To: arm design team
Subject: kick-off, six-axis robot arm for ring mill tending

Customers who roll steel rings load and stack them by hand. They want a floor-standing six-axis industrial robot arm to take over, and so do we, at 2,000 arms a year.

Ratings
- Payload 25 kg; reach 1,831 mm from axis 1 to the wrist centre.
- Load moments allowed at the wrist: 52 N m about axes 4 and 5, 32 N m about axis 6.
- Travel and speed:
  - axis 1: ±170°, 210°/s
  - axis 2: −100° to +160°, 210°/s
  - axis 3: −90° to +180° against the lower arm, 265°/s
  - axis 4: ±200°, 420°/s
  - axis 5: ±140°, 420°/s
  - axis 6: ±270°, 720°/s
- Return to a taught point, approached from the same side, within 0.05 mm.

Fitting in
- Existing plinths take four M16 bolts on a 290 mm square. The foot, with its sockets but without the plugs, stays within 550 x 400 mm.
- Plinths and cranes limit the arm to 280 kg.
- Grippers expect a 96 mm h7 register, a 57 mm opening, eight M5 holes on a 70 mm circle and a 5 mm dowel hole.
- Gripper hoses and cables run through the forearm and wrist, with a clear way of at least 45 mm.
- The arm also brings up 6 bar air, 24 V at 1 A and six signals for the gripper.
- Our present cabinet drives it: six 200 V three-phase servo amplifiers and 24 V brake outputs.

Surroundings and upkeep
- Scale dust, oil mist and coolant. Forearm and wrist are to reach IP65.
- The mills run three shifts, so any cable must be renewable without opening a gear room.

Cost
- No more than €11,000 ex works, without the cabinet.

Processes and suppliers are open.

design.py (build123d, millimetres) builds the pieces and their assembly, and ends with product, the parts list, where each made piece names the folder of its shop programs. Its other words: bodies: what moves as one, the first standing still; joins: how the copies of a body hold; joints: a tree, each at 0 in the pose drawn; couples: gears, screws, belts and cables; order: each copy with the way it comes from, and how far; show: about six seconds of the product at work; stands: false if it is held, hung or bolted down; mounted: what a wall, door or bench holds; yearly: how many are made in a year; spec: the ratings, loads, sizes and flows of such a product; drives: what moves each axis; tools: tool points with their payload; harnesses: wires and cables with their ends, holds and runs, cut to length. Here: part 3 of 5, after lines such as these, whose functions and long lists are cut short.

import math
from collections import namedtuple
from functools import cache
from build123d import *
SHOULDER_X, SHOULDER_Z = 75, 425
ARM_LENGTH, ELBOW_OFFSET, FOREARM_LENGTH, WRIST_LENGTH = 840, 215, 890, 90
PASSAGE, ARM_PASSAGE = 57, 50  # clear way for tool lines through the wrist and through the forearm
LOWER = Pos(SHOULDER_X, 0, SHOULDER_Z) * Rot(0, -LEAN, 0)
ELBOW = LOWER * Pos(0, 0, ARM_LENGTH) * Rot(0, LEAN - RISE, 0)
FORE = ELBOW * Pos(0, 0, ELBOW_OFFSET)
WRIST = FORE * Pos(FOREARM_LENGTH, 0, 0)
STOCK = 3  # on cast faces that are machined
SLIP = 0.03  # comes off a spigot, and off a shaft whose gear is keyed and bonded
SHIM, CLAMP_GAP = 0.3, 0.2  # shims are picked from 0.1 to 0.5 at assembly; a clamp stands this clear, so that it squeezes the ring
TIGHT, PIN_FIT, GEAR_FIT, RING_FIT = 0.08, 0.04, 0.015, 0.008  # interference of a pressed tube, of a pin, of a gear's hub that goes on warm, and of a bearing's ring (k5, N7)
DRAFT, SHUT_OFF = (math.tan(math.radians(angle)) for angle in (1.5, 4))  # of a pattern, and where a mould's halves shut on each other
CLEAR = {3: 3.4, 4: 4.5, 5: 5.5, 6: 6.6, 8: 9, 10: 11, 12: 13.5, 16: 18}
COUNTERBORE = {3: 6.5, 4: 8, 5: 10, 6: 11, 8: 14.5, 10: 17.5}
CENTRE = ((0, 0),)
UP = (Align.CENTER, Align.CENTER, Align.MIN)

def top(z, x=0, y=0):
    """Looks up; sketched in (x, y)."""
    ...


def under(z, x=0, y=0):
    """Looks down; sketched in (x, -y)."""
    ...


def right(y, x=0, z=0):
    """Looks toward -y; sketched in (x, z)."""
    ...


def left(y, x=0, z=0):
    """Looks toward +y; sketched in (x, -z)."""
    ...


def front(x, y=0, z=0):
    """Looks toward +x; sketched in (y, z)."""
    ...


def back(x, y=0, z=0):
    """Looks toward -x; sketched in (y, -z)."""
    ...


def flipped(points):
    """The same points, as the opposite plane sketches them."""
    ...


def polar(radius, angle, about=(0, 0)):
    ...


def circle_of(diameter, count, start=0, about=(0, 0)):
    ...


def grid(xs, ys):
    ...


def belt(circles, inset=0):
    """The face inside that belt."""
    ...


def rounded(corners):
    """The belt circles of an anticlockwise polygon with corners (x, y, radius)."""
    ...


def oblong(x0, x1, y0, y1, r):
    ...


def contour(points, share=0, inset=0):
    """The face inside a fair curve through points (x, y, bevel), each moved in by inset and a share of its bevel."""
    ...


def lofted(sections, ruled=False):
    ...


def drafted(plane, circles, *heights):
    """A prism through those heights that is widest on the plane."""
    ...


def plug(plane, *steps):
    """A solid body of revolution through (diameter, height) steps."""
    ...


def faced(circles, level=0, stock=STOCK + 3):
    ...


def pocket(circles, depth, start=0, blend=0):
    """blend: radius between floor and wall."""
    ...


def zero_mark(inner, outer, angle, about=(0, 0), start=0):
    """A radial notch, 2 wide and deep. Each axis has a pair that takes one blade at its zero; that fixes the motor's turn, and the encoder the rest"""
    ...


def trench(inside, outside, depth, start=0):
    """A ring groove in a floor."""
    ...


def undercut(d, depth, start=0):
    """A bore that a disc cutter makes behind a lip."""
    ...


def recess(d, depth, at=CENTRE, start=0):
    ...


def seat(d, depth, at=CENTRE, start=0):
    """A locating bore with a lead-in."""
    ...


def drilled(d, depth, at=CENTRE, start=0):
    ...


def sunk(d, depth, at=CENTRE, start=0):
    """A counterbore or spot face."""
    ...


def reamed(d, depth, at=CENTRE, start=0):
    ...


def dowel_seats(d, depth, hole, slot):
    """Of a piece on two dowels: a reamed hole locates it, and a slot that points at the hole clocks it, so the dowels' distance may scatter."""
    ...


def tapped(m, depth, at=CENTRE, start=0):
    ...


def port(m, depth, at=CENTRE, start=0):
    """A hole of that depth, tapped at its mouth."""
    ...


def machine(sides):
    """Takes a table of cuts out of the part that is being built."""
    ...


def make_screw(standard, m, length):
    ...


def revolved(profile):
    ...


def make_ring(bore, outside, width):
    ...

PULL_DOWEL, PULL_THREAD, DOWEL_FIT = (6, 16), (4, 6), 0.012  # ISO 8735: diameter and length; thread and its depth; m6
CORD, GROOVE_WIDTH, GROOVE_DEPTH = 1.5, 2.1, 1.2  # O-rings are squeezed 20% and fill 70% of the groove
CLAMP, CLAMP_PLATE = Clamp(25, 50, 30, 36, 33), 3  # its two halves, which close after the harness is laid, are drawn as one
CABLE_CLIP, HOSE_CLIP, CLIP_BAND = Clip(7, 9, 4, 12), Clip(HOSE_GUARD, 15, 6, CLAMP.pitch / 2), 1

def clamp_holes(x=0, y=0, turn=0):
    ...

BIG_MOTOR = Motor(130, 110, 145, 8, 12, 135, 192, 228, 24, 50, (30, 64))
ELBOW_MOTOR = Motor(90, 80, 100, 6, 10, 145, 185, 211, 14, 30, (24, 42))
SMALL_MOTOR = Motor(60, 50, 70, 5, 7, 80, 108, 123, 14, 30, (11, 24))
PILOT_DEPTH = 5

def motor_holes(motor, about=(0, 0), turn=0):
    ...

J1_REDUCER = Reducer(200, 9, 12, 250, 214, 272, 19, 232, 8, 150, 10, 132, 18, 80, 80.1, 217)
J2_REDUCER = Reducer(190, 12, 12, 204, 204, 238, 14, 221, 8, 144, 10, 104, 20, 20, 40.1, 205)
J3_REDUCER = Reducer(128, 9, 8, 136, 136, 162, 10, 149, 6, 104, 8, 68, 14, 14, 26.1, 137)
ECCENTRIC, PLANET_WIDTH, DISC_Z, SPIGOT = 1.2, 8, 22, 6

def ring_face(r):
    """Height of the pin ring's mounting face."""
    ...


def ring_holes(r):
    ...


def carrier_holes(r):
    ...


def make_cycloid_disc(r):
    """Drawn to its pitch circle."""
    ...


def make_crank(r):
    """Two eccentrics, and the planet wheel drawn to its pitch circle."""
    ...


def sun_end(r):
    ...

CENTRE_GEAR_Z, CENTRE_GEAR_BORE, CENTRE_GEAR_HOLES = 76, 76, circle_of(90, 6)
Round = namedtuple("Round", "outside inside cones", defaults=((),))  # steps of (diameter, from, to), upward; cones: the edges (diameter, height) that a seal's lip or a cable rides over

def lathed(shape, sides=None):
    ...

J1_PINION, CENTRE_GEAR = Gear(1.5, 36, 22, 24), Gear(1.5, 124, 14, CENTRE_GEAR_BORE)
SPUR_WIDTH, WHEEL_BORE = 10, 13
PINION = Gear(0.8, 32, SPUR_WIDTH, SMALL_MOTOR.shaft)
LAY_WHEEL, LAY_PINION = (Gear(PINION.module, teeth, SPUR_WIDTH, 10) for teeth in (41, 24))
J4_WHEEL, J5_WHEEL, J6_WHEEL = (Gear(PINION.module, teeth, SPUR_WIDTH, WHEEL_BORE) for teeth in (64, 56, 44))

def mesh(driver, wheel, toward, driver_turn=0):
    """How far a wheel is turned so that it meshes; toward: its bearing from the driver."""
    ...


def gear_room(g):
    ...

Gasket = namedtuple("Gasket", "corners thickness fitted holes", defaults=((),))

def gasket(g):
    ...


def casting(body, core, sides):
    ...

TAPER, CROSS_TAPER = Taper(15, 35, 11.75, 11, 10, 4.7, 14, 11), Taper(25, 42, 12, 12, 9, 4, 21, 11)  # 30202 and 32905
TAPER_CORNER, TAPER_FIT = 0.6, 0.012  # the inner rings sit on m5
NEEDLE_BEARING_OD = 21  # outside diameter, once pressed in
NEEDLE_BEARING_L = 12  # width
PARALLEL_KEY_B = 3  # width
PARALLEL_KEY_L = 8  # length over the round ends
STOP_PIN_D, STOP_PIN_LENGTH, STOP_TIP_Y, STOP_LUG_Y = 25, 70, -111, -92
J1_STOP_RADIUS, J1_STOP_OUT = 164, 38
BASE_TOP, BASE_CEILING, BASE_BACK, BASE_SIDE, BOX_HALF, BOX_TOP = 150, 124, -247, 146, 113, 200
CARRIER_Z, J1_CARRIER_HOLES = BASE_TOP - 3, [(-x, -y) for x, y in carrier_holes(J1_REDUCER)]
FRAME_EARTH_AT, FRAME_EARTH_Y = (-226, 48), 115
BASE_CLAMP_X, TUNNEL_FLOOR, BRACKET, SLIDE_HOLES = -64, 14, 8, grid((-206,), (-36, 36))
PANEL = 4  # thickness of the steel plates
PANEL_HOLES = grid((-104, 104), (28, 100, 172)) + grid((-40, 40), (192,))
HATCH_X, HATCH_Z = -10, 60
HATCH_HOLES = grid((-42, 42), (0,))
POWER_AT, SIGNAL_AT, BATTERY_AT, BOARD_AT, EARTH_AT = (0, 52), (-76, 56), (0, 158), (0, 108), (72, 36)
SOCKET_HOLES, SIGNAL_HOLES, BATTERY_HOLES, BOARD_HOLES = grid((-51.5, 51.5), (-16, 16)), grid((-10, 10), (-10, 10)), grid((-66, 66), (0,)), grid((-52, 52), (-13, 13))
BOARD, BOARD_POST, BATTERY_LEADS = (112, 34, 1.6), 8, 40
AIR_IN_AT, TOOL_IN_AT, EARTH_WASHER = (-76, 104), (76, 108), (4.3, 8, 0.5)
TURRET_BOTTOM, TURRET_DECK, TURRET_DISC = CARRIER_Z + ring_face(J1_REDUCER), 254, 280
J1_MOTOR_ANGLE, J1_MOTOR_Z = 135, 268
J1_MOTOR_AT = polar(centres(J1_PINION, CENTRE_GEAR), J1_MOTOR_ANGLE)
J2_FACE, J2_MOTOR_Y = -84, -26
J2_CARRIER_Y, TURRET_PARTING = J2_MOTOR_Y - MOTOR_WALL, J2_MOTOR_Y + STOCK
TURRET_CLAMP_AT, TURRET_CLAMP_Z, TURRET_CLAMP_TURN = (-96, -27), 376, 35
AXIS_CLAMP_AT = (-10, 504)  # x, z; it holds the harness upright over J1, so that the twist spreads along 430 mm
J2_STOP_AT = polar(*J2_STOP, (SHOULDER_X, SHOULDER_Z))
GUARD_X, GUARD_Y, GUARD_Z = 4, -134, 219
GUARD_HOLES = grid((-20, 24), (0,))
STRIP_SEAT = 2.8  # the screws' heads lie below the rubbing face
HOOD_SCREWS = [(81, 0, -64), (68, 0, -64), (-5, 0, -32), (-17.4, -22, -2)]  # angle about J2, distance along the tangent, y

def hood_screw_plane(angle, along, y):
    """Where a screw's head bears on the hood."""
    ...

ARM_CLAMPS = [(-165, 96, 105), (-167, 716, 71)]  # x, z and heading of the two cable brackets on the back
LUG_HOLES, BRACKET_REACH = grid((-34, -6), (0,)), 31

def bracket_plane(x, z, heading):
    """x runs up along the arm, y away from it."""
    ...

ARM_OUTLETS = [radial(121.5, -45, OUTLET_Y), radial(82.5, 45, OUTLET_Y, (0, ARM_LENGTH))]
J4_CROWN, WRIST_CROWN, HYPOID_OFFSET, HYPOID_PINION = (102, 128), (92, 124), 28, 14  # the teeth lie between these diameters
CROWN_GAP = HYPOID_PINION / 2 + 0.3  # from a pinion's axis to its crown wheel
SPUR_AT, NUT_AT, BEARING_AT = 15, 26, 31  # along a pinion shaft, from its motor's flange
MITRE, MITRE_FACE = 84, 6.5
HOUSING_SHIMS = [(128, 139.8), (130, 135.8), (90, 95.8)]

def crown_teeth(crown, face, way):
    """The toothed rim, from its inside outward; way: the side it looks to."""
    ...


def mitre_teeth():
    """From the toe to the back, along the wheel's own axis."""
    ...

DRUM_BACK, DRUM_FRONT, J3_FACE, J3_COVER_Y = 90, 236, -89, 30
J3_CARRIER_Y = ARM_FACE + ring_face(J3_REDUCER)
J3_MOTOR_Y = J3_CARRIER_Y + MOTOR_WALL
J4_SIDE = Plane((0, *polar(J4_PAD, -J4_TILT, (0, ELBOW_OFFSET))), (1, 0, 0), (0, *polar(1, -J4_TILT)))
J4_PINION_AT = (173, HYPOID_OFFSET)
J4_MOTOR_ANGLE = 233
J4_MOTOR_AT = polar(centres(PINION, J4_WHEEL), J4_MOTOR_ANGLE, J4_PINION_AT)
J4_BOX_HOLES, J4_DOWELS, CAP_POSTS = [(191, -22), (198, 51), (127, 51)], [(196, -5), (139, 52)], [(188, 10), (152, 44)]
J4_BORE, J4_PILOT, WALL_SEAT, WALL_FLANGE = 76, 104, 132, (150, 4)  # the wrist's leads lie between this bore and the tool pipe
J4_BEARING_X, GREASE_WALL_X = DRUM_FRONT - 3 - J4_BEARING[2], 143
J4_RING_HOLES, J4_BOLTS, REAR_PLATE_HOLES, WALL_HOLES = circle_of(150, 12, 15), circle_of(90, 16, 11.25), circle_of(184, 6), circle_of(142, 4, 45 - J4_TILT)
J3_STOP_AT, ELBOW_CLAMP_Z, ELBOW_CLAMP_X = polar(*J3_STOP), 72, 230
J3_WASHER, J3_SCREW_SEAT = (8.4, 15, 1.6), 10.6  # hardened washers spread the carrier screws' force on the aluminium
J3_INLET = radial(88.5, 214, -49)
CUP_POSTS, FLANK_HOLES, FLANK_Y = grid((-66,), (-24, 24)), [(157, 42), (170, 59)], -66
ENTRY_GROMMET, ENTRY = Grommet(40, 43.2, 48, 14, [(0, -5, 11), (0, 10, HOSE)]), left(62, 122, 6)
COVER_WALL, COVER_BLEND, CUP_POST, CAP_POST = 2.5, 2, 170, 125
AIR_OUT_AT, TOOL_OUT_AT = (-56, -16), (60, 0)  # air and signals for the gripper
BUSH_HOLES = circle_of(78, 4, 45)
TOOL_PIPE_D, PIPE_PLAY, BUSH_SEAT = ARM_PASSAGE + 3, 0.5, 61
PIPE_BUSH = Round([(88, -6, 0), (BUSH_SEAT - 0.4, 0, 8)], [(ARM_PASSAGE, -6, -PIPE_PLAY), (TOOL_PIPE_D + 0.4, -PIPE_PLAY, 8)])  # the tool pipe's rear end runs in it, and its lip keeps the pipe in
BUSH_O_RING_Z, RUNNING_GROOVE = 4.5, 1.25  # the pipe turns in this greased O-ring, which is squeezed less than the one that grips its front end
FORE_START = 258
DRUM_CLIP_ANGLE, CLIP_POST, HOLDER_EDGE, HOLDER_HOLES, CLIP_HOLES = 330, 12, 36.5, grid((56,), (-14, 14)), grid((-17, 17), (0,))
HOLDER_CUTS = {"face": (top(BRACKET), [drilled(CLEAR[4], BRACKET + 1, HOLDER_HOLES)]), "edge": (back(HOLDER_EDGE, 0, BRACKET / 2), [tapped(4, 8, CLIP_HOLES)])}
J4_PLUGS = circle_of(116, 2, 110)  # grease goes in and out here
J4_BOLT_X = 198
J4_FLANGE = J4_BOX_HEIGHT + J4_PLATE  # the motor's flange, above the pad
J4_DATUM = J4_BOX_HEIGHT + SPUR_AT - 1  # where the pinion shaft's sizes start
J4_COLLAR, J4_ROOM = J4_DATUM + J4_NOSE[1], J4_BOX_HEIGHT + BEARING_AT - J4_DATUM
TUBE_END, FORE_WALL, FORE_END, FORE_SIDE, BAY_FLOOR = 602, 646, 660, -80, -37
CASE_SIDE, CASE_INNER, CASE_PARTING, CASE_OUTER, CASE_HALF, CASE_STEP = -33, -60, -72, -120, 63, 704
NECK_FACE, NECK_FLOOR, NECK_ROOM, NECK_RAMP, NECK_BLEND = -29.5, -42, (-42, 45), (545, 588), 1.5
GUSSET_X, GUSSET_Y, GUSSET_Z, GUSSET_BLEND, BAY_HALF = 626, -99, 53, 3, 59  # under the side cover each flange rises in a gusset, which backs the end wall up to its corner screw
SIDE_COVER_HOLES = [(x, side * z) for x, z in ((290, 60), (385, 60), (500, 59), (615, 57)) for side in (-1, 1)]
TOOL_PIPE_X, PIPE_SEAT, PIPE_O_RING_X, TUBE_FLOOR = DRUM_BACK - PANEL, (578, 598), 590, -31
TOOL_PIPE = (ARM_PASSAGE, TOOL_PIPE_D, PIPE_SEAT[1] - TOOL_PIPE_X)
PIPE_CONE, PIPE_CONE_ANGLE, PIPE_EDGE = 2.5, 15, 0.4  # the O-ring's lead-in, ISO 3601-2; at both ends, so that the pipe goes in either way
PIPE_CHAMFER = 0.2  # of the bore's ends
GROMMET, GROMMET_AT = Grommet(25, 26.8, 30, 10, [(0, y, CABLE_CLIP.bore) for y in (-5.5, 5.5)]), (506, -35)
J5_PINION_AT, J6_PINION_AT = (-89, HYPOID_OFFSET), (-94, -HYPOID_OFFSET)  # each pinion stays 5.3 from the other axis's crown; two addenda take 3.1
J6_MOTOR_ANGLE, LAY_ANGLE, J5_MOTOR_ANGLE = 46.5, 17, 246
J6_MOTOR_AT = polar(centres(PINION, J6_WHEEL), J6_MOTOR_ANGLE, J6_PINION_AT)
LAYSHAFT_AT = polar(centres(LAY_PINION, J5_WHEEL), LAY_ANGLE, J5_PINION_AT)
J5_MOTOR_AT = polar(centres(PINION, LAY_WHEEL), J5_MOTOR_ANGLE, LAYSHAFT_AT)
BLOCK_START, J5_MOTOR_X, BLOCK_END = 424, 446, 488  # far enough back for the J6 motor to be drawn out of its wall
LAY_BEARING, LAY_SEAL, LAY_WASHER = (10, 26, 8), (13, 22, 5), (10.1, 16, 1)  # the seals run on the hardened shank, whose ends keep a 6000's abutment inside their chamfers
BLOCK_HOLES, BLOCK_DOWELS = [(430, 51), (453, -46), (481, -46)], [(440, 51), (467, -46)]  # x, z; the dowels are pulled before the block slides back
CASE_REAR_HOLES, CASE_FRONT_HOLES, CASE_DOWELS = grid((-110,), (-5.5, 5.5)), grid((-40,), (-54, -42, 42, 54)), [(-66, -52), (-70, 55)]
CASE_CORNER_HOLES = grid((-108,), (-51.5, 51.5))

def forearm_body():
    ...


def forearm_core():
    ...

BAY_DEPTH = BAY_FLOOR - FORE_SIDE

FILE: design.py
FOREARM_CUTS = {
    "side": (right(FORE_SIDE), [
        pocket(oblong(FORE_WALL - 24, FORE_WALL, -86, 86, 11), GUSSET_Y - FORE_SIDE + 43, 43, GUSSET_BLEND),
        pocket(oblong(250, GUSSET_X, -86, 86, 11), 7, 7, GUSSET_BLEND),
        *(pocket(oblong(GUSSET_X - 10, FORE_WALL, z, z + 20, 5.3), FORE_SIDE - GUSSET_Y + 2, FORE_SIDE - GUSSET_Y + 2, NECK_BLEND) for z in (GUSSET_Z, -GUSSET_Z - 20)),
        pocket(oblong(GUSSET_X - 10, FORE_WALL, *NECK_ROOM, 7.5), NECK_FLOOR - GUSSET_Y + 2, FORE_SIDE - GUSSET_Y + 2),
        pocket(oblong(BLOCK_START - 29, BLOCK_END + 5, -54, 59.5, 7.5), BAY_DEPTH),
        sunk(GROMMET.flange + 2, 3, [GROMMET_AT], 3 - BAY_DEPTH),
        seat(GROMMET.seat, 28, [GROMMET_AT], -BAY_DEPTH),
        tapped(4, 10, SIDE_COVER_HOLES),
        tapped(5, 12, BLOCK_HOLES, -BAY_DEPTH),
        reamed(PULL_DOWEL[0], 6, BLOCK_DOWELS, -BAY_DEPTH)]),
    "back": (back(FORE_START), [faced(oblong(-110, 110, -110, 110, 30)), seat(J4_PILOT, 3), recess(J4_BORE, 20, start=-3), tapped(5, 13.5, J4_BOLTS, -3), zero_mark(67, 75, -90)]),
    "front": (front(FORE_END), [
        faced(oblong(-155, 5, -100, 100, 30)),
        seat(SMALL_MOTOR.pilot, FORE_END - FORE_WALL + 1, [J6_MOTOR_AT]),
        seat(LAY_BEARING[1], LAY_BEARING[2], [LAYSHAFT_AT]),  # its shoulder and the wrist case hold the bearing between them
        seat(LAY_SEAL[1], LAY_SEAL[2], [LAYSHAFT_AT], -LAY_BEARING[2]),
        drilled(14, 12, [LAYSHAFT_AT], -LAY_BEARING[2] - LAY_SEAL[2]),
        undercut(ARM_PASSAGE, 20, PIPE_SEAT[1] + 19 - FORE_END),
        undercut(TOOL_PIPE_D + 0.2, PIPE_SEAT[1] - PIPE_SEAT[0], PIPE_SEAT[1] - FORE_END),
        undercut(TOOL_PIPE_D + 2 * GROOVE_DEPTH, 2, PIPE_O_RING_X + 1 - FORE_END),
        drilled(CLEAR[5], 14.2, CASE_REAR_HOLES),
        drilled(CLEAR[6], 14.2, CASE_CORNER_HOLES),
        tapped(5, 16, motor_holes(SMALL_MOTOR, J6_MOTOR_AT)),
        tapped(6, 13, CASE_FRONT_HOLES),
        reamed(5, 6, CASE_DOWELS)]),
}
FOREARM_TAPS = {"neck": (left(NECK_FACE, TUBE_END + 24), [tapped(5, 7.5, grid((0,), (-30, -48)))])}  # for the bracket of the tool's lines


def make_forearm():
    return casting(forearm_body(), forearm_core(), FOREARM_CUTS | FOREARM_TAPS)


def tool_pipe_skin():
    """In (radius, length), from the bore at one end round the outside to the bore at the other."""
    bore, outside, length = TOOL_PIPE
    end = [(bore / 2, 0), (outside / 2 - PIPE_CONE * math.tan(math.radians(PIPE_CONE_ANGLE)), 0), (outside / 2, PIPE_CONE)]
    with BuildLine() as skin:
        FilletPolyline(*end, *((r, length - z) for r, z in reversed(end)), radius=PIPE_EDGE)
    return skin.wire()


def make_tool_pipe():
    skin = tool_pipe_skin()
    with BuildPart() as pipe:
        with BuildSketch(Plane.YZ):
            with BuildLine():
                add(skin)
                Line(skin @ 1, skin @ 0)
            make_face()
        revolve(axis=Axis.Z)
        chamfer(pipe.faces().filter_by(GeomType.CYLINDER).sort_by(SortBy.AREA)[0].edges().filter_by(GeomType.CIRCLE), PIPE_CHAMFER)
    return pipe.part


def both_sides(half):
    return half + flipped(half)


# They seal the motor bay: one lies under the cover's rim, the other between its open end and the forearm's wall
COVER_GASKET = Gasket(both_sides([(FORE_WALL - 0.3, 63, 1), (276, 69, 12)])
                      + both_sides([(FORE_WALL - 0.3, -59, 1), (FORE_WALL - 5, -GUSSET_Z - 1.5, 3), (GUSSET_X - 2, -GUSSET_Z - 1.5, 2), (GUSSET_X - 6, -51, 2), (284, -54.5, 6)]),
                      1.5, 1.3, [(CLEAR[4], SIDE_COVER_HOLES)])
COVER_JOINT = FORE_SIDE - COVER_GASKET.fitted
END_GASKET = Gasket(both_sides([(COVER_JOINT - 0.2, 63, 1), (-107, 62.5, 8), (-114, 60.5, 4), (CASE_OUTER + 1, 54, 4)])
                    + both_sides([(COVER_JOINT - 0.2, -58.5, 1), (-105, -58, 8), (-111.5, -56.5, 4), (CASE_OUTER + 5.4, -51.5, 4)]), 2, 1.4)
COVER_END = FORE_WALL - END_GASKET.fitted
SIDE_COVER_WALL, SIDE_COVER_SEAT = 3.5, 8


def make_cover_gasket():
    return gasket(COVER_GASKET)


def make_end_gasket():
    return gasket(END_GASKET)


def side_cover_shape(wall=0):
    rows = [(COVER_JOINT + 2 + wall, 276, 69, 63), (FORE_SIDE - 12, 279, 68, 62.5), (FORE_SIDE - 27 + wall / 2, 302, 60, 61.5),
            (FORE_SIDE - 34 + 0.7 * wall, 316, 49.5, 60), (CASE_OUTER + 1 + wall, 326, 42, 54.5)]  # y, rear end, half heights at the rear and the front
    end = COVER_END + (16 if wall else 4.5)
    return lofted([right(y) * belt(rounded([(x, -rear, 12), *((end + (y - FORE_SIDE) * DRAFT, side * fore, 3 + wall) for side in (-1, 1)), (x, rear, 12)]), wall) for y, x, rear, fore in rows], ruled=True)


def side_cover_room():
    with BuildPart() as room:
        add(side_cover_shape(SIDE_COVER_WALL))
        for x, z in SIDE_COVER_HOLES:
            add(drafted(right(CASE_OUTER), [(x, z, 9), (x, 1.2 * z, 10)], -48, 0), mode=Mode.SUBTRACT)
    return room.part


SIDE_COVER_CUTS = {
    "joint": (left(COVER_JOINT), [faced(oblong(240, 690, -100, 100, 30), stock=4), drilled(CLEAR[4], SIDE_COVER_SEAT, SIDE_COVER_HOLES)]),
    "outside": (right(FORE_SIDE - SIDE_COVER_SEAT), [
        *(pocket([(x, z * 1.02, 5.5), (x, z * 1.2, 6)], 32, 32) for x, z in SIDE_COVER_HOLES),
        pocket(oblong(COVER_END, COVER_END + 24, -78, 78, 11), 39, 32)]),
}


def make_side_cover():
    return casting(side_cover_shape(), side_cover_room(), SIDE_COVER_CUTS)


BLOCK_TOP, BLOCK_FOOT = -101, 10  # y of its outer face; thickness of its feet
BLOCK_OUTLINE = oblong(BLOCK_START, BLOCK_END, -53, 58.5, 5)
BLOCK_PLUGS = [(J5_MOTOR_X + 20, z) for _, z in (J5_MOTOR_AT, LAYSHAFT_AT)]  # grease goes in and out here
LAY_CAP_SEAT, LAY_CAP_X = 36, J5_MOTOR_X + SPUR_AT + SPUR_WIDTH + LAY_WASHER[2]
CAP_FIT, CAP_CLOSURE = 0.09, 0.02  # the steel cap stays tight in the warm aluminium block, and its bore closes as it is pressed in
# It closes the first stage's room, and the layshaft's rear bearing floats in it
LAY_CAP = Round([(LAY_CAP_SEAT + CAP_FIT, 0, BLOCK_END - LAY_CAP_X), (39, BLOCK_END - LAY_CAP_X, 18)], [(LAY_BEARING[1] + CAP_CLOSURE, 0, 10), (LAY_SEAL[1], 10, 16), (14, 16, 18)])

BLOCK_CUTS = {
    "outside": (right(BLOCK_TOP), [
        pocket(oblong(410, 502, -70, -20, 11), BAY_FLOOR - BLOCK_FOOT - BLOCK_TOP),
        pocket(oblong(410, J5_MOTOR_X - 1, -32, 72, 11), BAY_FLOOR - BLOCK_FOOT - BLOCK_TOP),
        pocket(oblong(430, 502, 48, 72, 11), FORE_SIDE + 1 - BLOCK_TOP),
        *(port(6, depth, [at]) for at, depth in zip(BLOCK_PLUGS, (18, 27)))]),
    "feet": (left(BAY_FLOOR), [drilled(CLEAR[5], BLOCK_FOOT + 1, flipped(BLOCK_HOLES)), *dowel_seats(PULL_DOWEL[0], BLOCK_FOOT + 1, *flipped(BLOCK_DOWELS))]),
    "motor side": (back(J5_MOTOR_X), [
        pocket(oblong(-114, -24, -43.5, 66, 11), J5_MOTOR_X - BLOCK_START, J5_MOTOR_X - BLOCK_START),
        seat(SMALL_MOTOR.pilot, PILOT_DEPTH + 1, flipped([J5_MOTOR_AT])),
        recess(gear_room(PINION), SMALL_MOTOR.reach - PILOT_DEPTH + 1, flipped([J5_MOTOR_AT]), -PILOT_DEPTH - 1),
        tapped(5, 10.5, flipped(motor_holes(SMALL_MOTOR, J5_MOTOR_AT)))]),
    "cap side": (front(BLOCK_END), [seat(LAY_CAP_SEAT, BLOCK_END - J5_MOTOR_X - SPUR_AT + 0.5, [LAYSHAFT_AT])]),
}


def make_motor_block():
    with BuildPart() as block:
        extrude(right(BAY_FLOOR) * belt(BLOCK_OUTLINE), BAY_FLOOR - BLOCK_TOP)
        machine(BLOCK_CUTS)
    return block.part


def make_lay_cap():
    return lathed(LAY_CAP)


LAYSHAFT_X = J5_MOTOR_X + SPUR_AT
LAYSHAFT_LENGTH, LAY_SHOULDER = FORE_WALL - J5_MOTOR_X + SPUR_WIDTH, SPUR_WIDTH + LAY_WASHER[2] + LAY_BEARING[2]
# The rear bearing is pressed on at the bench. The front one goes on in the forearm, where nothing backs the shaft: it slides onto a g5 journal,
# and a screw in the shaft's end clamps pinion, washer and inner ring against the shoulder
LAY_HUB, LAY_END, LAY_END_WASHER, LAY_END_ROOM = SPUR_WIDTH + 0.5, LAYSHAFT_LENGTH - 0.5, (4.3, 15, 2), (18, 20)
LAYSHAFT = Round([(LAY_WHEEL.bore - SLIP, 0, LAY_HUB), (LAY_BEARING[0] + RING_FIT, LAY_HUB, LAY_SHOULDER), (LAY_SEAL[0], LAY_SHOULDER, LAYSHAFT_LENGTH - LAY_SHOULDER),
                  (LAY_BEARING[0] - RING_FIT, LAYSHAFT_LENGTH - LAY_SHOULDER, LAYSHAFT_LENGTH - LAY_HUB), (LAY_PINION.bore - SLIP, LAYSHAFT_LENGTH - LAY_HUB, LAY_END)], [])
LAY_KEYS, KEY_SEAT = (5.5, LAYSHAFT_LENGTH - 5.5), 3.2
LAYSHAFT_CUTS = {"keyways": (front(5.5), [pocket([(0, z + side * (PARALLEL_KEY_L - PARALLEL_KEY_B) / 2, PARALLEL_KEY_B / 2) for side in (-1, 1)], 5.5 - KEY_SEAT) for z in LAY_KEYS])}
LAYSHAFT_TAPS = {"front end": (top(LAY_END), [tapped(4, 11)])}


def make_layshaft():
    return lathed(LAYSHAFT, LAYSHAFT_CUTS | LAYSHAFT_TAPS)


# ================================================================ wrist case, J5 and J6
CASE_EDGE = [(600, -66, 10), (660, -CASE_HALF, 10), (715, -60, 14), (765, -57, 19), (805, -61, 18), (845, -72, 12), (890, -79.5, 6), (930, -69, 6), (959, -40, 6)]  # x, z, bevel
CASE_CROWN = [(CASE_PARTING, 0), (-84, 0.04), (-96, 0.1), (-107, 0.25), (-115, 0.55), (CASE_OUTER, 1)]
LID_SEAT, LID_OUTER = -115, -130
LID_OUTLINE = [(FOREARM_LENGTH, 0, 76), (822, 0, 38)]
LID_HOLES = [polar(70, angle, (FOREARM_LENGTH, 0)) for angle in (0, 55, 110, -110, -55)] + [(792, 0)]
LID_PLUG_AT = (814, 0)
J5_BEARING, J5_SEAL = (120, 136, 8), (125, 135, 4)
CROSS_IN, CROSS_OUT = 54, 89  # along J5, the two ends of the cross shaft's pair of taper bearings
J5_RING_Y, J5_BEARING_Y = -65, -67
J5_RING_HOLES, J5_CROWN_HOLES = circle_of(148, 12, 15), circle_of(70, 12)
WRIST_COLLAR, NEEDLES_AT = 160, 40
# Each wrist pinion runs in a steel sleeve, which grows with its shaft, holds the rear cup, and is screwed to the case by two ears
SLEEVE_LENGTH, SLEEVE_X, SLEEVE_SEAT = WRIST_COLLAR - BEARING_AT - 2 * TAPER.width, FORE_WALL + BEARING_AT + TAPER.width, 691
SLEEVE_EARS, SLEEVE_PLACES = circle_of(45, 2), [(J5_PINION_AT, 80), (J6_PINION_AT, 100)]
SLEEVE_HOLES = [polar(SLEEVE_EARS[0][0], turn + side, at) for at, turn in SLEEVE_PLACES for side in (0, 180)]
SPUR_ROOM, BEARING_STACK = SLEEVE_SEAT - FORE_END, FORE_WALL + WRIST_COLLAR - 1 - SLEEVE_SEAT
CASE_OUTLET, HEAD_OUTLET = left(CASE_SIDE, FORE_END + 7, J6_MOTOR_AT[1]), left(56, 46)  # the grease that goes in at the cover comes out here
HEAD_FACE, HEAD_BACK, HEAD_FRONT, HEAD_BARREL, HEAD_PLATE, HEAD_ROOM = -56, 17, 68, 112, 126, 90
HEAD_HOLES = [polar(55, angle) for angle in range(90, 271, 20)]
HUB_HOLES, HUB_SCREW_SEAT = [polar(52, side * angle) for side in (-1, 1) for angle in (22.5, 45, 67.5)], 67  # under the barrel the head is screwed on from inside the hub
J6_BEARING, J6_SEAL, J6_REAR_SEAL = (80, 96, 8), (85, 95, 5), (63, 72, 5)
J6_BEARING_X, REAR_SEAL_X = HEAD_FRONT - 2 - J6_BEARING[2], 20
J6_RING_HOLES, FLANGE_BOLTS, TOOL_HOLES = circle_of(104, 8, 22.5), circle_of(68.5, 8, 22.5), circle_of(70, 8)


@cache
def wrist_case_body():
    outline = [*CASE_EDGE, (FOREARM_LENGTH + 79.5, 0, 6), *flipped(CASE_EDGE), (560, 40, 10), (560, -40, 10)]
    with BuildPart() as body:
        add(lofted([right(y) * contour(outline, share) for y, share in CASE_CROWN]))
        add(lofted([right(y) * contour(outline, 0, inset) for y, inset in ((CASE_PARTING, 0), (CASE_SIDE, 1.5))]))
        # the inner side steps back from the bolting block to clear the head
        extrude(top(-100) * belt(rounded([(CASE_STEP, -20, 4), (CASE_STEP + 8, CASE_INNER, 8), (1000, CASE_INNER, 4), (1000, -20, 4)])), 200, mode=Mode.SUBTRACT)
        add(drafted(right(CASE_PARTING), oblong(FORE_END - STOCK - 1, 1000, -100, 100, 8), -60, 0, 60), mode=Mode.INTERSECT)
    return body.part


def wrist_case_room():
    return plug(right(CASE_PARTING, FOREARM_LENGTH), (124, -20), (120, 0), (125, 60))


def sleeve_head(at=(0, 0), turn=0, grow=0):
    ears = [(*polar(SLEEVE_EARS[0][0], turn + side, at), 4.75 + grow) for side in (0, 180)]
    return [circle for ear in ears for circle in (ear, (*at, 20.5 + grow))]


WRIST_CASE_CUTS = {
    "inner": (left(J5_RING_Y, FOREARM_LENGTH), [
        recess(162, 7, start=7),
        pocket(oblong(CASE_STEP - FOREARM_LENGTH, CASE_STEP - FOREARM_LENGTH + 24, -80, 80, 11), 19, CASE_SIDE - J5_RING_Y + 2),
        seat(J5_BEARING[1], J5_RING_Y - J5_BEARING_Y + J5_BEARING[2] + SHIM),
        recess(130, J5_RING_Y - LID_SEAT - 9, start=-10),
        tapped(3, 9, J5_RING_HOLES),
        port(6, 28, [(CASE_OUTLET.origin.X - FOREARM_LENGTH, -CASE_OUTLET.origin.Z)], CASE_SIDE - J5_RING_Y)]),
    "outer": (right(LID_SEAT), [pocket([(FOREARM_LENGTH, 0, 84), (822, 0, 39)], 8, 8), tapped(4, 10, LID_HOLES)]),
    "back": (back(FORE_END), [
        faced(oblong(-155, 5, -100, 100, 30)),
        *(pocket(flipped(sleeve_head(at, turn, 0.5)), SPUR_ROOM) for at, turn in SLEEVE_PLACES),
        recess(gear_room(J5_WHEEL), 13, flipped([J5_PINION_AT])),
        recess(gear_room(PINION), 18, flipped([J6_MOTOR_AT])),
        recess(gear_room(LAY_PINION), 13, flipped([LAYSHAFT_AT])),
        sunk(*LAY_END_ROOM, flipped([LAYSHAFT_AT])),
        seat(TAPER.outside, BEARING_STACK, flipped([J5_PINION_AT, J6_PINION_AT]), -SPUR_ROOM),
        sunk(30, 3, flipped([J5_PINION_AT, J6_PINION_AT]), -SPUR_ROOM - BEARING_STACK),
        drilled(23, 38, flipped([J5_PINION_AT, J6_PINION_AT]), -SPUR_ROOM - BEARING_STACK - 3),
        tapped(5, 13, flipped(CASE_REAR_HOLES)),
        tapped(6, 18, flipped(CASE_CORNER_HOLES)),
        drilled(CLEAR[6], CASE_STEP - FORE_END + 1, flipped(CASE_FRONT_HOLES)),
        *dowel_seats(5, 7, *flipped(CASE_DOWELS)),
        tapped(5, 14.5, flipped(SLEEVE_HOLES), -SPUR_ROOM)]),
}


def make_wrist_case():
    return casting(wrist_case_body(), wrist_case_room(), WRIST_CASE_CUTS)


def wrist_cover_shape():
    return lofted([right(y) * belt(LID_OUTLINE, inset) for y, inset in ((LID_SEAT + 2, 0), (-119, 0.8), (-123.5, 3.2), (-127.5, 8.5), (LID_OUTER, 15))])


def wrist_cover_room():
    return lofted([right(y) * belt([(FOREARM_LENGTH, 0, 63.5), (826, 0, 23)], inset) for y, inset in ((LID_SEAT + 4, 0), (-121, 1), (LID_OUTER + 5, 5))], ruled=True)


LID_SCREW_SEAT = 4
WRIST_COVER_CUTS = {
    "joint": (left(LID_SEAT), [faced(oblong(750, 1000, -110, 110, 30), stock=4), drilled(CLEAR[4], LID_SCREW_SEAT + 1, flipped(LID_HOLES))]),
    "outside": (right(LID_OUTER), [sunk(COUNTERBORE[4], LID_SEAT - LID_OUTER - LID_SCREW_SEAT, LID_HOLES), tapped(6, 8, [LID_PLUG_AT])]),
}


def make_wrist_cover():
    return casting(wrist_cover_shape(), wrist_cover_room(), WRIST_COVER_CUTS)


SLEEVE_HEAD = (55, -TAPER.outer, SLEEVE_SEAT - SLEEVE_X)
BEARING_SLEEVE = Round([SLEEVE_HEAD, (TAPER.outside - SLIP, SLEEVE_HEAD[2], SLEEVE_LENGTH)],
                       [(TAPER.outside - RING_FIT, -TAPER.outer, 0), (27, 0, NEEDLES_AT), (NEEDLE_BEARING_OD - 0.02, NEEDLES_AT, NEEDLES_AT + NEEDLE_BEARING_L),  # N6 for the drawn cup
                        (18, NEEDLES_AT + NEEDLE_BEARING_L, SLEEVE_LENGTH - 3), (27, SLEEVE_LENGTH - 3, SLEEVE_LENGTH)])
SLEEVE_CUTS = {"head": (under(SLEEVE_HEAD[1]), [drilled(CLEAR[5], SLEEVE_HEAD[2] - SLEEVE_HEAD[1] + 0.5, SLEEVE_EARS)])}
CROSS_GAP = CROSS_OUT - CROSS_IN - 2 * CROSS_TAPER.inner  # the spacer is picked by its length, which sets the preload
CROSS_SPACER = Round([(30, 0, CROSS_GAP)], [(CROSS_TAPER.bore + 0.1, 0, CROSS_GAP)])
# on J5, measured outward from the wrist centre
CROWN_BACK, CROWN_BOSS, NIP = J5_BEARING[2] - J5_BEARING_Y, 54, 0.01  # the hub is faced to its bearing's measured width, so that the crown wheel lies flat on it and just nips the inner ring
J5_HUB = Round([(HEAD_ROOM - SLIP, CROSS_IN - 2, 56), (J5_SEAL[0], 56, 67), (J5_BEARING[0], 67, CROWN_BACK - NIP), (CROWN_BOSS - SLIP, CROWN_BACK - NIP, CROSS_OUT - 1)],
               [(CROSS_TAPER.outside, CROSS_IN - 2, CROSS_IN + CROSS_TAPER.width), (37, CROSS_IN + CROSS_TAPER.width, CROSS_OUT - CROSS_TAPER.width), (CROSS_TAPER.outside, CROSS_OUT - CROSS_TAPER.width, CROSS_OUT - 1)],
               [(J5_SEAL[0], 56, 1.5, 3)])
J5_HUB_CUTS = {"head side": (under(56), [tapped(5, 10, HEAD_HOLES), drilled(CLEAR[5], 12, HUB_HOLES)]),
               "crown side": (top(CROWN_BACK - NIP), [tapped(5, 11, J5_CROWN_HOLES), sunk(COUNTERBORE[5], CROWN_BACK - NIP - HUB_SCREW_SEAT, HUB_HOLES)])}
J5_RING = Round([(158, 59, 65), (J5_BEARING[1] - SLIP, 65, 67 - SHIM)], [(J5_SEAL[1], 59, 63), (130, 63, 67 - SHIM)])
J5_RING_CUTS = {"head side": (under(59), [drilled(CLEAR[3], 6.5, J5_RING_HOLES), sunk(COUNTERBORE[3], 3.2, J5_RING_HOLES), zero_mark(70, 77, 180)])}
# on J6, measured forward from the wrist centre
J6_RING = Round([(J6_BEARING[1] - SLIP, 66 + SHIM, HEAD_FRONT), (HEAD_BARREL + 1, HEAD_FRONT, 78)], [(89, 66 + SHIM, 73), (J6_SEAL[1], 73, 78)])
J6_RING_CUTS = {"front": (top(78), [drilled(CLEAR[3], 10.5, J6_RING_HOLES), sunk(6, 4, J6_RING_HOLES), zero_mark(50, 57, -90)])}
# Tool face: 96 h7 register, 57 passage, 8 x M5 on a 70 circle, one 5 H7 dowel hole
TOOL_FLANGE = Round([(J6_BEARING[0], 61 + CLAMP_GAP, 66), (J6_SEAL[0], 66, 80), (96, 80, WRIST_LENGTH)], [(PASSAGE, 61 + CLAMP_GAP, WRIST_LENGTH)], [(J6_SEAL[0], 66, 1, 3)])
TOOL_FLANGE_CUTS = {"tool face": (top(WRIST_LENGTH), [drilled(CLEAR[4], 29.5, FLANGE_BOLTS), sunk(COUNTERBORE[4], 7, FLANGE_BOLTS), tapped(5, 10, TOOL_HOLES), reamed(5, 5, [(0, 42.5)]), zero_mark(43, 49, -90)])}


def make_bearing_sleeve():
    with BuildPart() as sleeve:
        add(lathed(BEARING_SLEEVE, SLEEVE_CUTS))
        extrude(belt(sleeve_head()), 2 * SLEEVE_LENGTH, both=True, mode=Mode.INTERSECT)
    return sleeve.part


def make_cross_spacer():
    return lathed(CROSS_SPACER)


def make_j5_hub():
    return lathed(J5_HUB, J5_HUB_CUTS)


def make_j5_ring():
    return lathed(J5_RING, J5_RING_CUTS)


def make_j6_ring():
    return lathed(J6_RING, J6_RING_CUTS)


def make_tool_flange():
    return lathed(TOOL_FLANGE, TOOL_FLANGE_CUTS)


J5_CROWN_FACE, J6_CROWN_FACE = -J5_PINION_AT[0] - CROWN_GAP, -J6_PINION_AT[0] + CROWN_GAP
CROSS_END, END_WASHER, CROSS_THREAD = J6_CROWN_FACE + 9, (8.4, 28, 5), 20  # the washer bridges the spline, and clamps crown wheel, inner rings and spacer


def make_j5_crown():
    with BuildPart() as crown:
        add(revolved([(CROWN_BOSS, CROWN_BACK), (CROWN_BOSS, J5_CROWN_FACE), (80, J5_CROWN_FACE), (82, J5_CROWN_FACE - 2), *crown_teeth(WRIST_CROWN, J5_CROWN_FACE, 1), (WRIST_CROWN[1], CROWN_BACK)]))
        with Locations(top(CROWN_BACK)), Locations(*J5_CROWN_HOLES):
            Cylinder(CLEAR[5] / 2, 10, align=UP, mode=Mode.SUBTRACT)
    return crown.part


def spline(play=0, teeth=22):
    """DIN 5480, 24 x 1."""
    return top(CROSS_OUT) * Face(Wire.make_polygon([polar((d + play) / 2, 360 * (k + step / 4) / teeth) for k in range(teeth) for step, d in enumerate((21.6, 23.8, 23.8, 21.6))]))


def make_j6_crown():
    """It is shrunk onto its spline, so that it has no play."""
    with BuildPart() as crown:
        add(plug(Plane.XY, (33, CROSS_OUT + SHIM), (33, CROSS_OUT + 2), (42, CROSS_OUT + 6), (42, J6_CROWN_FACE + 2), *crown_teeth(WRIST_CROWN, J6_CROWN_FACE, -1), (WRIST_CROWN[1], CROSS_END - 2), (40, CROSS_END)))
        extrude(spline(-GEAR_FIT), CROSS_END - CROSS_OUT, mode=Mode.SUBTRACT)
    return crown.part


def make_mitre_shaft():
    """Its face is dished round the wall of the J6 rear seal's seat."""
    teeth, journal = mitre_teeth(), CROSS_TAPER.bore + TAPER_FIT
    with BuildPart() as shaft:
        add(plug(Plane.XY, (teeth[0][0] - 3, MITRE / 2), *teeth, (38, MITRE / 2 + 9), (33, CROSS_IN - SHIM), (journal, CROSS_IN - SHIM), (journal, CROSS_OUT)))
        extrude(spline(), CROSS_END - CROSS_OUT - 1)
        with Locations(top(CROSS_END)):
            Hole(4, CROSS_THREAD)
    return shaft.part


def make_mitre_wheel():
    teeth = mitre_teeth()
    with BuildPart() as wheel:
        add(revolved([(PASSAGE, HEAD_BACK), (J6_REAR_SEAL[0] - 4, HEAD_BACK), (J6_REAR_SEAL[0], HEAD_BACK + 4), (J6_REAR_SEAL[0], teeth[0][1]), *teeth, (85, J6_BEARING_X), (J6_BEARING[0], J6_BEARING_X), (J6_BEARING[0], 61), (PASSAGE, 61)]))
        with Locations(top(61)), Locations(*FLANGE_BOLTS):
            Hole(2, 11)
    return wheel.part


@cache
def head_body():
    with BuildPart() as body:
        add(plug(left(0), (HEAD_PLATE, HEAD_FACE - 6), (HEAD_PLATE, -44), (HEAD_PLATE - 6, -40), (102, -37), (94, -30.5), (6, -22)))
        add(plug(front(0), (6, HEAD_BACK - 10), (82, HEAD_BACK - STOCK), (104, 30), (HEAD_BARREL, 46), (HEAD_BARREL + 1, HEAD_FRONT + 6)))
        add(drafted(top(0), oblong(-80, HEAD_FRONT + 4, HEAD_FACE - 4, 80, 3), -70, 0, 70), mode=Mode.INTERSECT)
        # cheeks tie the barrel to the plate, above and below the tool lines' way
        add(drafted(top(0), rounded([(-16, -38, 3), (40, -42, 4), (40, 14, 4), (29, 14, 4)]), -47, 0, 47))
    return body.part


@cache
def head_core():
    with BuildPart() as core:
        add(plug(front(0), (58, 0), (58, 35), (82, 36), (82, 100), (6, 107)))
        add(plug(right(0), (76, 43.5), (82, 46), (82, 90), (6, 97)))
        # ties the two where the mitre wheels meet
        extrude(right(34) * belt(oblong(35, 40, -12, 12, 2)), 14)
        # fills the room between the cheeks
        add(drafted(top(0), oblong(-42, HEAD_BACK - 2, -PASSAGE / 2 - 0.5, 46, 4), -37, 0, 37))
    return core.part


HEAD_SCREW_SEAT, HEAD_FLOOR = 12, 15.5
HEAD_CUTS = {
    # only the mitre teeth get a deep trench, so that the J6 rear seal's seat keeps its wall all round
    "hub side": (right(HEAD_FACE), [
        faced(oblong(-100, 110, -100, 100, 30)),
        recess(HEAD_ROOM + 2 * GROOVE_WIDTH, GROOVE_DEPTH),
        seat(HEAD_ROOM, HEAD_FLOOR - GROOVE_DEPTH, start=-GROOVE_DEPTH),
        trench(62, HEAD_ROOM - 1, 6.5, -HEAD_FLOOR),
        drilled(CLEAR[5], HEAD_SCREW_SEAT + 1, HEAD_HOLES),
        tapped(5, 10, HUB_HOLES),
        zero_mark(58, 64, 180)]),
    "front": (front(HEAD_FRONT), [
        faced(oblong(-95, 95, -95, 95, 30)),
        seat(J6_BEARING[1], HEAD_FRONT - J6_BEARING_X + SHIM),
        recess(HEAD_ROOM, J6_BEARING_X - 33, start=J6_BEARING_X - HEAD_FRONT),
        recess(J6_REAR_SEAL[1] + 4, 27 - REAR_SEAL_X, start=33 - HEAD_FRONT),
        seat(J6_REAR_SEAL[1], 6, start=REAR_SEAL_X + 6 - HEAD_FRONT),
        recess(65, 9, start=REAR_SEAL_X - HEAD_FRONT),
        tapped(3, 8, J6_RING_HOLES)]),
    "open side": (left(HEAD_FACE + HEAD_SCREW_SEAT), [
        sunk(COUNTERBORE[5], 12, HEAD_HOLES, 12),
        port(6, 13, [(HEAD_OUTLET.origin.X, 0)], HEAD_OUTLET.origin.Y + 1 - HEAD_FACE - HEAD_SCREW_SEAT)]),
}


def make_wrist_head():
    return casting(head_body(), head_core(), HEAD_CUTS)


# ================================================================ places
def on(plane, points=CENTRE, frame=Location(), turn=0):
    return [frame * plane.location * Pos(x, y) * Rot(0, 0, turn) for x, y in points]


def spot(frame, x=0, y=0, z=0):
    return [round(v, 3) for v in (frame * Pos(x, y, z)).position]


def way(frame, x=0, y=0, z=0):
    return [round(v, 6) for v in ((frame * Pos(x, y, z)).position - frame.position).normalized()]


def lift(z):
    return Pos(0, 0, z)


def spin(angle):
    return Rot(0, 0, angle)


def back_to_back(bearing, frame, start, end):
    return [frame * lift(start + bearing.width) * OVER, frame * lift(end - bearing.width)]


OVER, FLOOR = Rot(180, 0, 0), Location()
PLATE_IN = front(BASE_BACK).location
PLATE_OUT = PLATE_IN * lift(-PANEL)
POWER, SIGNAL, BATTERY, TOOL_IN = (PLATE_OUT * Pos(*at) * OVER for at in (POWER_AT, SIGNAL_AT, BATTERY_AT, TOOL_IN_AT))
BOARD_PLACE = PLATE_IN * Pos(*BOARD_AT, BOARD_POST)
HATCH, CHAFE = left(BASE_SIDE, HATCH_X, HATCH_Z).location, right(GUARD_Y, GUARD_X, GUARD_Z).location
HOOD_SEATS = [hood_screw_plane(*screw).location for screw in HOOD_SCREWS]
SHOULDER = Pos(SHOULDER_X, 0, SHOULDER_Z)
REDUCERS = (J1_REDUCER, J2_REDUCER, J3_REDUCER)
CARRIERS = (lift(CARRIER_Z) * spin(180), SHOULDER * right(J2_CARRIER_Y).location, ELBOW * right(J3_CARRIER_Y).location)
PIN_RINGS = (lift(CARRIER_Z) * spin(J1_MOTOR_ANGLE), LOWER * right(J2_CARRIER_Y).location, LOWER * right(J3_CARRIER_Y, 0, ARM_LENGTH).location)
PAD, CUP = ELBOW * J4_SIDE.location, ELBOW * left(J3_COVER_Y).location
ROLL, BEND, TWIST = FORE * front(0).location, WRIST * right(0).location, WRIST * front(0).location  # z along J4, J5 and J6
MOTORS = (Pos(*J1_MOTOR_AT, J1_MOTOR_Z) * spin(J1_MOTOR_ANGLE + 90), SHOULDER * left(J2_MOTOR_Y).location * spin(-90), ELBOW * left(J3_MOTOR_Y).location * spin(-90),
          PAD * Pos(*J4_MOTOR_AT, J4_FLANGE) * spin(180), ROLL * Pos(*J5_MOTOR_AT, J5_MOTOR_X) * spin(-90) * OVER, ROLL * Pos(*J6_MOTOR_AT, FORE_WALL) * spin(-90) * OVER)
CENTRE_SHAFT = CARRIERS[0] * spin(mesh(J1_PINION, CENTRE_GEAR, J1_MOTOR_ANGLE + 180, J1_MOTOR_ANGLE + 90))
LAY_TURN = mesh(PINION, LAY_WHEEL, J5_MOTOR_ANGLE - 180, -90)
LAY = ROLL * Pos(*LAYSHAFT_AT, LAYSHAFT_X) * spin(LAY_TURN)
PINION_SHAFTS = (PAD * Pos(*J4_PINION_AT, J4_DATUM) * spin(mesh(PINION, J4_WHEEL, J4_MOTOR_ANGLE - 180, 180)) * OVER,
                 ROLL * Pos(*J5_PINION_AT, FORE_WALL) * spin(mesh(LAY_PINION, J5_WHEEL, LAY_ANGLE + 180, LAY_TURN)),
                 ROLL * Pos(*J6_PINION_AT, FORE_WALL) * spin(mesh(PINION, J6_WHEEL, J6_MOTOR_ANGLE + 180, -90)))
PINIONS = [at * OVER * lift(SPUR_AT + shift) for at, shift in zip(MOTORS[3:], (J4_FLANGE - J4_DATUM, 0, 0))]
COLLARS = list(zip(PINION_SHAFTS, (J4_COLLAR, WRIST_COLLAR, WRIST_COLLAR)))
TAPERS = [place for at, collar in COLLARS for place in back_to_back(TAPER, at, BEARING_AT, collar)]
CROSS_TAPERS = back_to_back(CROSS_TAPER, BEND, CROSS_IN, CROSS_OUT)
SLEEVES = [ROLL * Pos(*at, SLEEVE_X) * spin(turn) for at, turn in SLEEVE_PLACES]
LAY_BEARINGS = [LAY * lift(z) for z in (LAY_SHOULDER - LAY_BEARING[2], LAYSHAFT_LENGTH - LAY_SHOULDER)]
LAY_CAP_PLACE = ROLL * Pos(*LAYSHAFT_AT, LAY_CAP_X)
LAY_SEALS = [LAY_CAP_PLACE * lift(LAY_CAP.inside[1][2]) * OVER, LAY_BEARINGS[1] * lift(-LAY_SEAL[2])]
KEYS = [LAY * Pos(KEY_SEAT, 0, z) * Rot(0, 90, 0) for z in LAY_KEYS]
BRACKETS = [LOWER * bracket_plane(*at).location for at in ARM_CLAMPS]
CLAMPS = [*(at * Pos(0, BRACKET_REACH, BRACKET) for at in BRACKETS), ELBOW * front(ELBOW_CLAMP_X, 0, ELBOW_CLAMP_Z).location, Pos(*TURRET_CLAMP_AT, TURRET_CLAMP_Z) * spin(TURRET_CLAMP_TURN),
          Pos(BASE_CLAMP_X, 0, TUNNEL_FLOOR + BRACKET), left(J2_MOTOR_Y, *AXIS_CLAMP_AT).location * spin(-90)]
CLAMP_HOLES = [on(top(CLAMP.height + CLAMP_PLATE), clamp_holes(), at) for at in CLAMPS]
HOSE_CLIPS = [outer * spin(180) for _, outer in CLAMP_HOLES[:3]]
AIR_FITTINGS = [PLATE_IN * Pos(*AIR_IN_AT), ROLL * Pos(*AIR_OUT_AT, DRUM_BACK) * spin(-90)]
HOLDER = ROLL * spin(DRUM_CLIP_ANGLE) * lift(GREASE_WALL_X - CLIP_POST - BRACKET)
CLIPS = [at * spin(turn) for at, turn in zip(on(HOLDER_CUTS["edge"][0], CLIP_HOLES, HOLDER), (-90, 90))]
GROMMET_PLACE, ENTRY_PLACE = FORE * right(BAY_FLOOR, *GROMMET_AT).location, ELBOW * ENTRY.location
REAR_FACE = ROLL * lift(DRUM_BACK - PANEL)
TOOL_OUT = REAR_FACE * Pos(*TOOL_OUT_AT) * OVER
PIPE_O_RINGS = [ROLL * lift(x + CORD / 2 - GROOVE_DEPTH) for x in (PIPE_O_RING_X, TOOL_PIPE_X + BUSH_O_RING_Z)]
STOPS = [under(TURRET_BOTTOM - J1_STOP_OUT, -J1_STOP_RADIUS).location, right(STOP_TIP_Y, *J2_STOP_AT).location, ELBOW * right(STOP_TIP_Y, *J3_STOP_AT).location]
RING_FACES = [at * under(ring_face(r)).location for at, r in zip(PIN_RINGS, REDUCERS)]
ARM_PLUGS = [*(LOWER * plane.location for plane in ARM_OUTLETS), ELBOW * J3_INLET.location]
WRIST_PLUGS = [*on(right(BLOCK_TOP), BLOCK_PLUGS, FORE), FORE * CASE_OUTLET.location, WRIST * HEAD_OUTLET.location]
J3_WASHERS = on(left(J3_MOTOR_Y - J3_SCREW_SEAT), carrier_holes(J3_REDUCER), ELBOW)

Screws = namedtuple("Screws", "body standard m length places")
CAP, BUTTON = "ISO4762", "ISO7380"

SCREWS = {name: Screws(*row) for name, row in {
    "Plate screw": ("base", CAP, 5, 12, on(under(0), flipped(PANEL_HOLES), PLATE_OUT)),
    "Hatch screw": ("base", CAP, 5, 12, on(top(PANEL), HATCH_HOLES, HATCH)),
    "Socket screw": ("base", BUTTON, 4, 8, on(top(4), SOCKET_HOLES, POWER) + on(top(4), BATTERY_HOLES, BATTERY)),
    "Signal socket screw": ("base", BUTTON, 3, 6, on(top(3), SIGNAL_HOLES, SIGNAL) + on(top(3), SIGNAL_HOLES, TOOL_IN)),
    "Board screw": ("base", BUTTON, 3, 6, on(top(BOARD[2]), BOARD_HOLES, BOARD_PLACE)),
    "Earth screw": ("base", BUTTON, 4, 6, on(top(EARTH_WASHER[2]), [EARTH_AT], PLATE_IN)),
    "Frame earth screw": ("base", CAP, 6, 10, on(left(FRAME_EARTH_Y), flipped([FRAME_EARTH_AT]))),
    "Base clamp screw": ("base", CAP, 6, 45, CLAMP_HOLES[4]),
    "Harness bracket screw": ("base", CAP, 6, 20, on(top(TUNNEL_FLOOR + BRACKET), SLIDE_HOLES)),
    "J1 carrier screw": ("base", CAP, 10, 35, on(under(BASE_CEILING + 3), J1_CARRIER_HOLES)),
    "Centre gear screw": ("centre gear", CAP, 5, 16, on(top(CENTRE_GEAR_Z + 8), CENTRE_GEAR_HOLES, CENTRE_SHAFT)),
    "J1 ring screw": ("turret", CAP, 8, 35, on(under(ring_face(J1_REDUCER) - J1_REDUCER.thick), ring_holes(J1_REDUCER), PIN_RINGS[0])),
    "J1 motor screw": ("turret", CAP, 8, 25, on(top(BIG_MOTOR.flange), motor_holes(BIG_MOTOR), MOTORS[0])),
    "J2 carrier screw": ("turret", CAP, 10, 30, on(left(J2_MOTOR_Y - 11), carrier_holes(J2_REDUCER), SHOULDER)),
    "J2 motor screw": ("turret", CAP, 8, 25, on(top(BIG_MOTOR.flange), motor_holes(BIG_MOTOR), MOTORS[1])),
    "Turret clamp screw": ("turret", CAP, 6, 50, CLAMP_HOLES[3]),
    "Axis clamp screw": ("turret", CAP, 6, 50, CLAMP_HOLES[5]),
    "Strip screw": ("turret", BUTTON, 5, 10, on(top(STRIP_SEAT), GUARD_HOLES, CHAFE)),
    "Hood screw": ("turret", BUTTON, 5, 12, HOOD_SEATS),
    "J2 draw bolt": ("J2 rotor", CAP, 8, 65, [CARRIERS[1] * lift(sun_end(J2_REDUCER))]),
    "J3 draw bolt": ("J3 rotor", CAP, 5, 70, [CARRIERS[2] * lift(sun_end(J3_REDUCER))]),
    "J2 ring screw": ("lower arm", CAP, 8, 30, on(under(ring_face(J2_REDUCER) - J2_REDUCER.thick), ring_holes(J2_REDUCER), PIN_RINGS[1])),
    "J3 ring screw": ("lower arm", CAP, 6, 20, on(under(ring_face(J3_REDUCER) - J3_REDUCER.thick), ring_holes(J3_REDUCER), PIN_RINGS[2])),
    "Bracket screw": ("lower arm", CAP, 6, 20, [at for bracket in BRACKETS for at in on(top(BRACKET), LUG_HOLES, bracket)]),
    "Arm clamp screw": ("lower arm", CAP, 6, 45, [inner for inner, _ in CLAMP_HOLES[:2]]),
    "Hose clip screw": ("lower arm", CAP, 6, 50, [at * lift(2 * CLIP_BAND) for at in HOSE_CLIPS[:2]]),
    "J3 carrier screw": ("elbow", CAP, 8, 30, [at * lift(J3_WASHER[2]) for at in J3_WASHERS]),
    "J3 motor screw": ("elbow", CAP, 6, 20, on(top(ELBOW_MOTOR.flange), motor_holes(ELBOW_MOTOR), MOTORS[2])),
    "Elbow clamp screw": ("elbow", CAP, 6, 50, [CLAMP_HOLES[2][0], HOSE_CLIPS[2] * lift(2 * CLIP_BAND)]),
    "J3 cover screw": ("elbow", BUTTON, 6, 10, on(top(CUP_POST + COVER_WALL), CUP_POSTS, CUP)),
    "J4 cover screw": ("elbow", BUTTON, 6, 10, on(top(J4_FLANGE + CAP_POST + COVER_WALL), CAP_POSTS, PAD)),
    "J4 ring screw": ("elbow", CAP, 4, 25, on(top(DRUM_FRONT + 16.5), J4_RING_HOLES, ROLL)),
    "J4 housing screw": ("elbow", CAP, 5, 50, on(top(J4_FLANGE), J4_BOX_HOLES, PAD)),
    "J4 motor screw": ("elbow", CAP, 5, 16, on(top(SMALL_MOTOR.flange), motor_holes(SMALL_MOTOR), MOTORS[3])),
    "Rear plate screw": ("elbow", BUTTON, 4, 10, on(under(DRUM_BACK - PANEL), REAR_PLATE_HOLES, ROLL)),
    "Bush screw": ("elbow", BUTTON, 4, 10, on(under(PIPE_BUSH.outside[0][1]), BUSH_HOLES, REAR_FACE)),
    "Tool socket screw": ("elbow", BUTTON, 3, 6, on(top(3), SIGNAL_HOLES, TOOL_OUT)),
    "Wall screw": ("elbow", CAP, 4, 12, on(under(GREASE_WALL_X), flipped(WALL_HOLES), ROLL)),
    "J4 grease plug": ("elbow", BUTTON, 6, 8, on(under(GREASE_WALL_X), J4_PLUGS, ROLL)),
    "Drum clip screw": ("elbow", BUTTON, 4, 8, [at * lift(2 * CLIP_BAND) for at in CLIPS]),
    "Holder screw": ("elbow", CAP, 4, 16, on(under(0), HOLDER_HOLES, HOLDER)),
    "J4 shaft screw": ("forearm", CAP, 5, 75, on(under(J4_BOLT_X), J4_BOLTS, ROLL)),
    "Block screw": ("forearm", CAP, 5, 20, on(right(BAY_FLOOR - BLOCK_FOOT), BLOCK_HOLES, FORE)),
    "J5 motor screw": ("forearm", CAP, 5, 16, on(top(SMALL_MOTOR.flange), motor_holes(SMALL_MOTOR), MOTORS[4])),
    "J6 motor screw": ("forearm", CAP, 5, 16, on(top(SMALL_MOTOR.flange), motor_holes(SMALL_MOTOR), MOTORS[5])),
    "Inner case screw": ("forearm", CAP, 5, 25, on(under(FORE_WALL), flipped(CASE_REAR_HOLES), ROLL)),
    "Corner case screw": ("forearm", CAP, 6, 30, on(under(FORE_WALL), flipped(CASE_CORNER_HOLES), ROLL)),
    "Outer case screw": ("forearm", CAP, 6, 55, on(top(CASE_STEP), CASE_FRONT_HOLES, ROLL)),
    "Sleeve screw": ("forearm", CAP, 5, 25, on(under(SLEEVE_X + SLEEVE_HEAD[1]), flipped(SLEEVE_HOLES), ROLL)),
    "Side cover screw": ("forearm", CAP, 4, 16, on(right(FORE_SIDE - SIDE_COVER_SEAT), SIDE_COVER_HOLES, FORE)),
    "J5 ring screw": ("forearm", CAP, 3, 10, on(under(62.2), J5_RING_HOLES, BEND)),
    "Wrist cover screw": ("forearm", CAP, 4, 12, on(right(LID_SEAT - LID_SCREW_SEAT), LID_HOLES, FORE)),
    "Wrist grease plug": ("forearm", BUTTON, 6, 8, on(right(LID_OUTER), [LID_PLUG_AT], FORE)),
    "Layshaft screw": ("layshaft", CAP, 4, 12, [LAY * lift(LAYSHAFT_LENGTH + LAY_END_WASHER[2])]),
    "J5 crown screw": ("head", CAP, 5, 16, on(top(J5_CROWN_FACE), J5_CROWN_HOLES, BEND)),
    "Head screw": ("head", CAP, 5, 20, on(left(HEAD_FACE + HEAD_SCREW_SEAT), HEAD_HOLES, WRIST)),
    "Hub screw": ("head", CAP, 5, 20, on(top(HUB_SCREW_SEAT), HUB_HOLES, BEND)),
    "J6 ring screw": ("head", CAP, 3, 12, on(top(74), J6_RING_HOLES, TWIST)),
    "Cross shaft screw": ("cross shaft", CAP, 8, 20, [BEND * lift(CROSS_END + END_WASHER[2])]),
    "Flange screw": ("flange", CAP, 4, 30, on(top(WRIST_LENGTH - 7), FLANGE_BOLTS, TWIST)),
}.items()}


def screws(name):
    s = SCREWS[name]
    return copies(make_screw(s.standard, s.m, s.length), s.places)


def copies(piece, places):
    return [place * piece for place in places]


def shims(k, place, bearing):
    return copies(make_ring(*HOUSING_SHIMS[k], SHIM), [place * lift(z) for z in (-SHIM, bearing[2])])


def discs(k):
    r = REDUCERS[k]
    return copies(make_cycloid_disc(r), [CARRIERS[k] * lift(DISC_Z + r.disc) * flip * lift(0.5) for flip in (OVER, FLOOR)])


def cranks(k):
    return copies(make_crank(REDUCERS[k]), on(Plane.XY, circle_of(REDUCERS[k].crank_circle, 3), CARRIERS[k]))
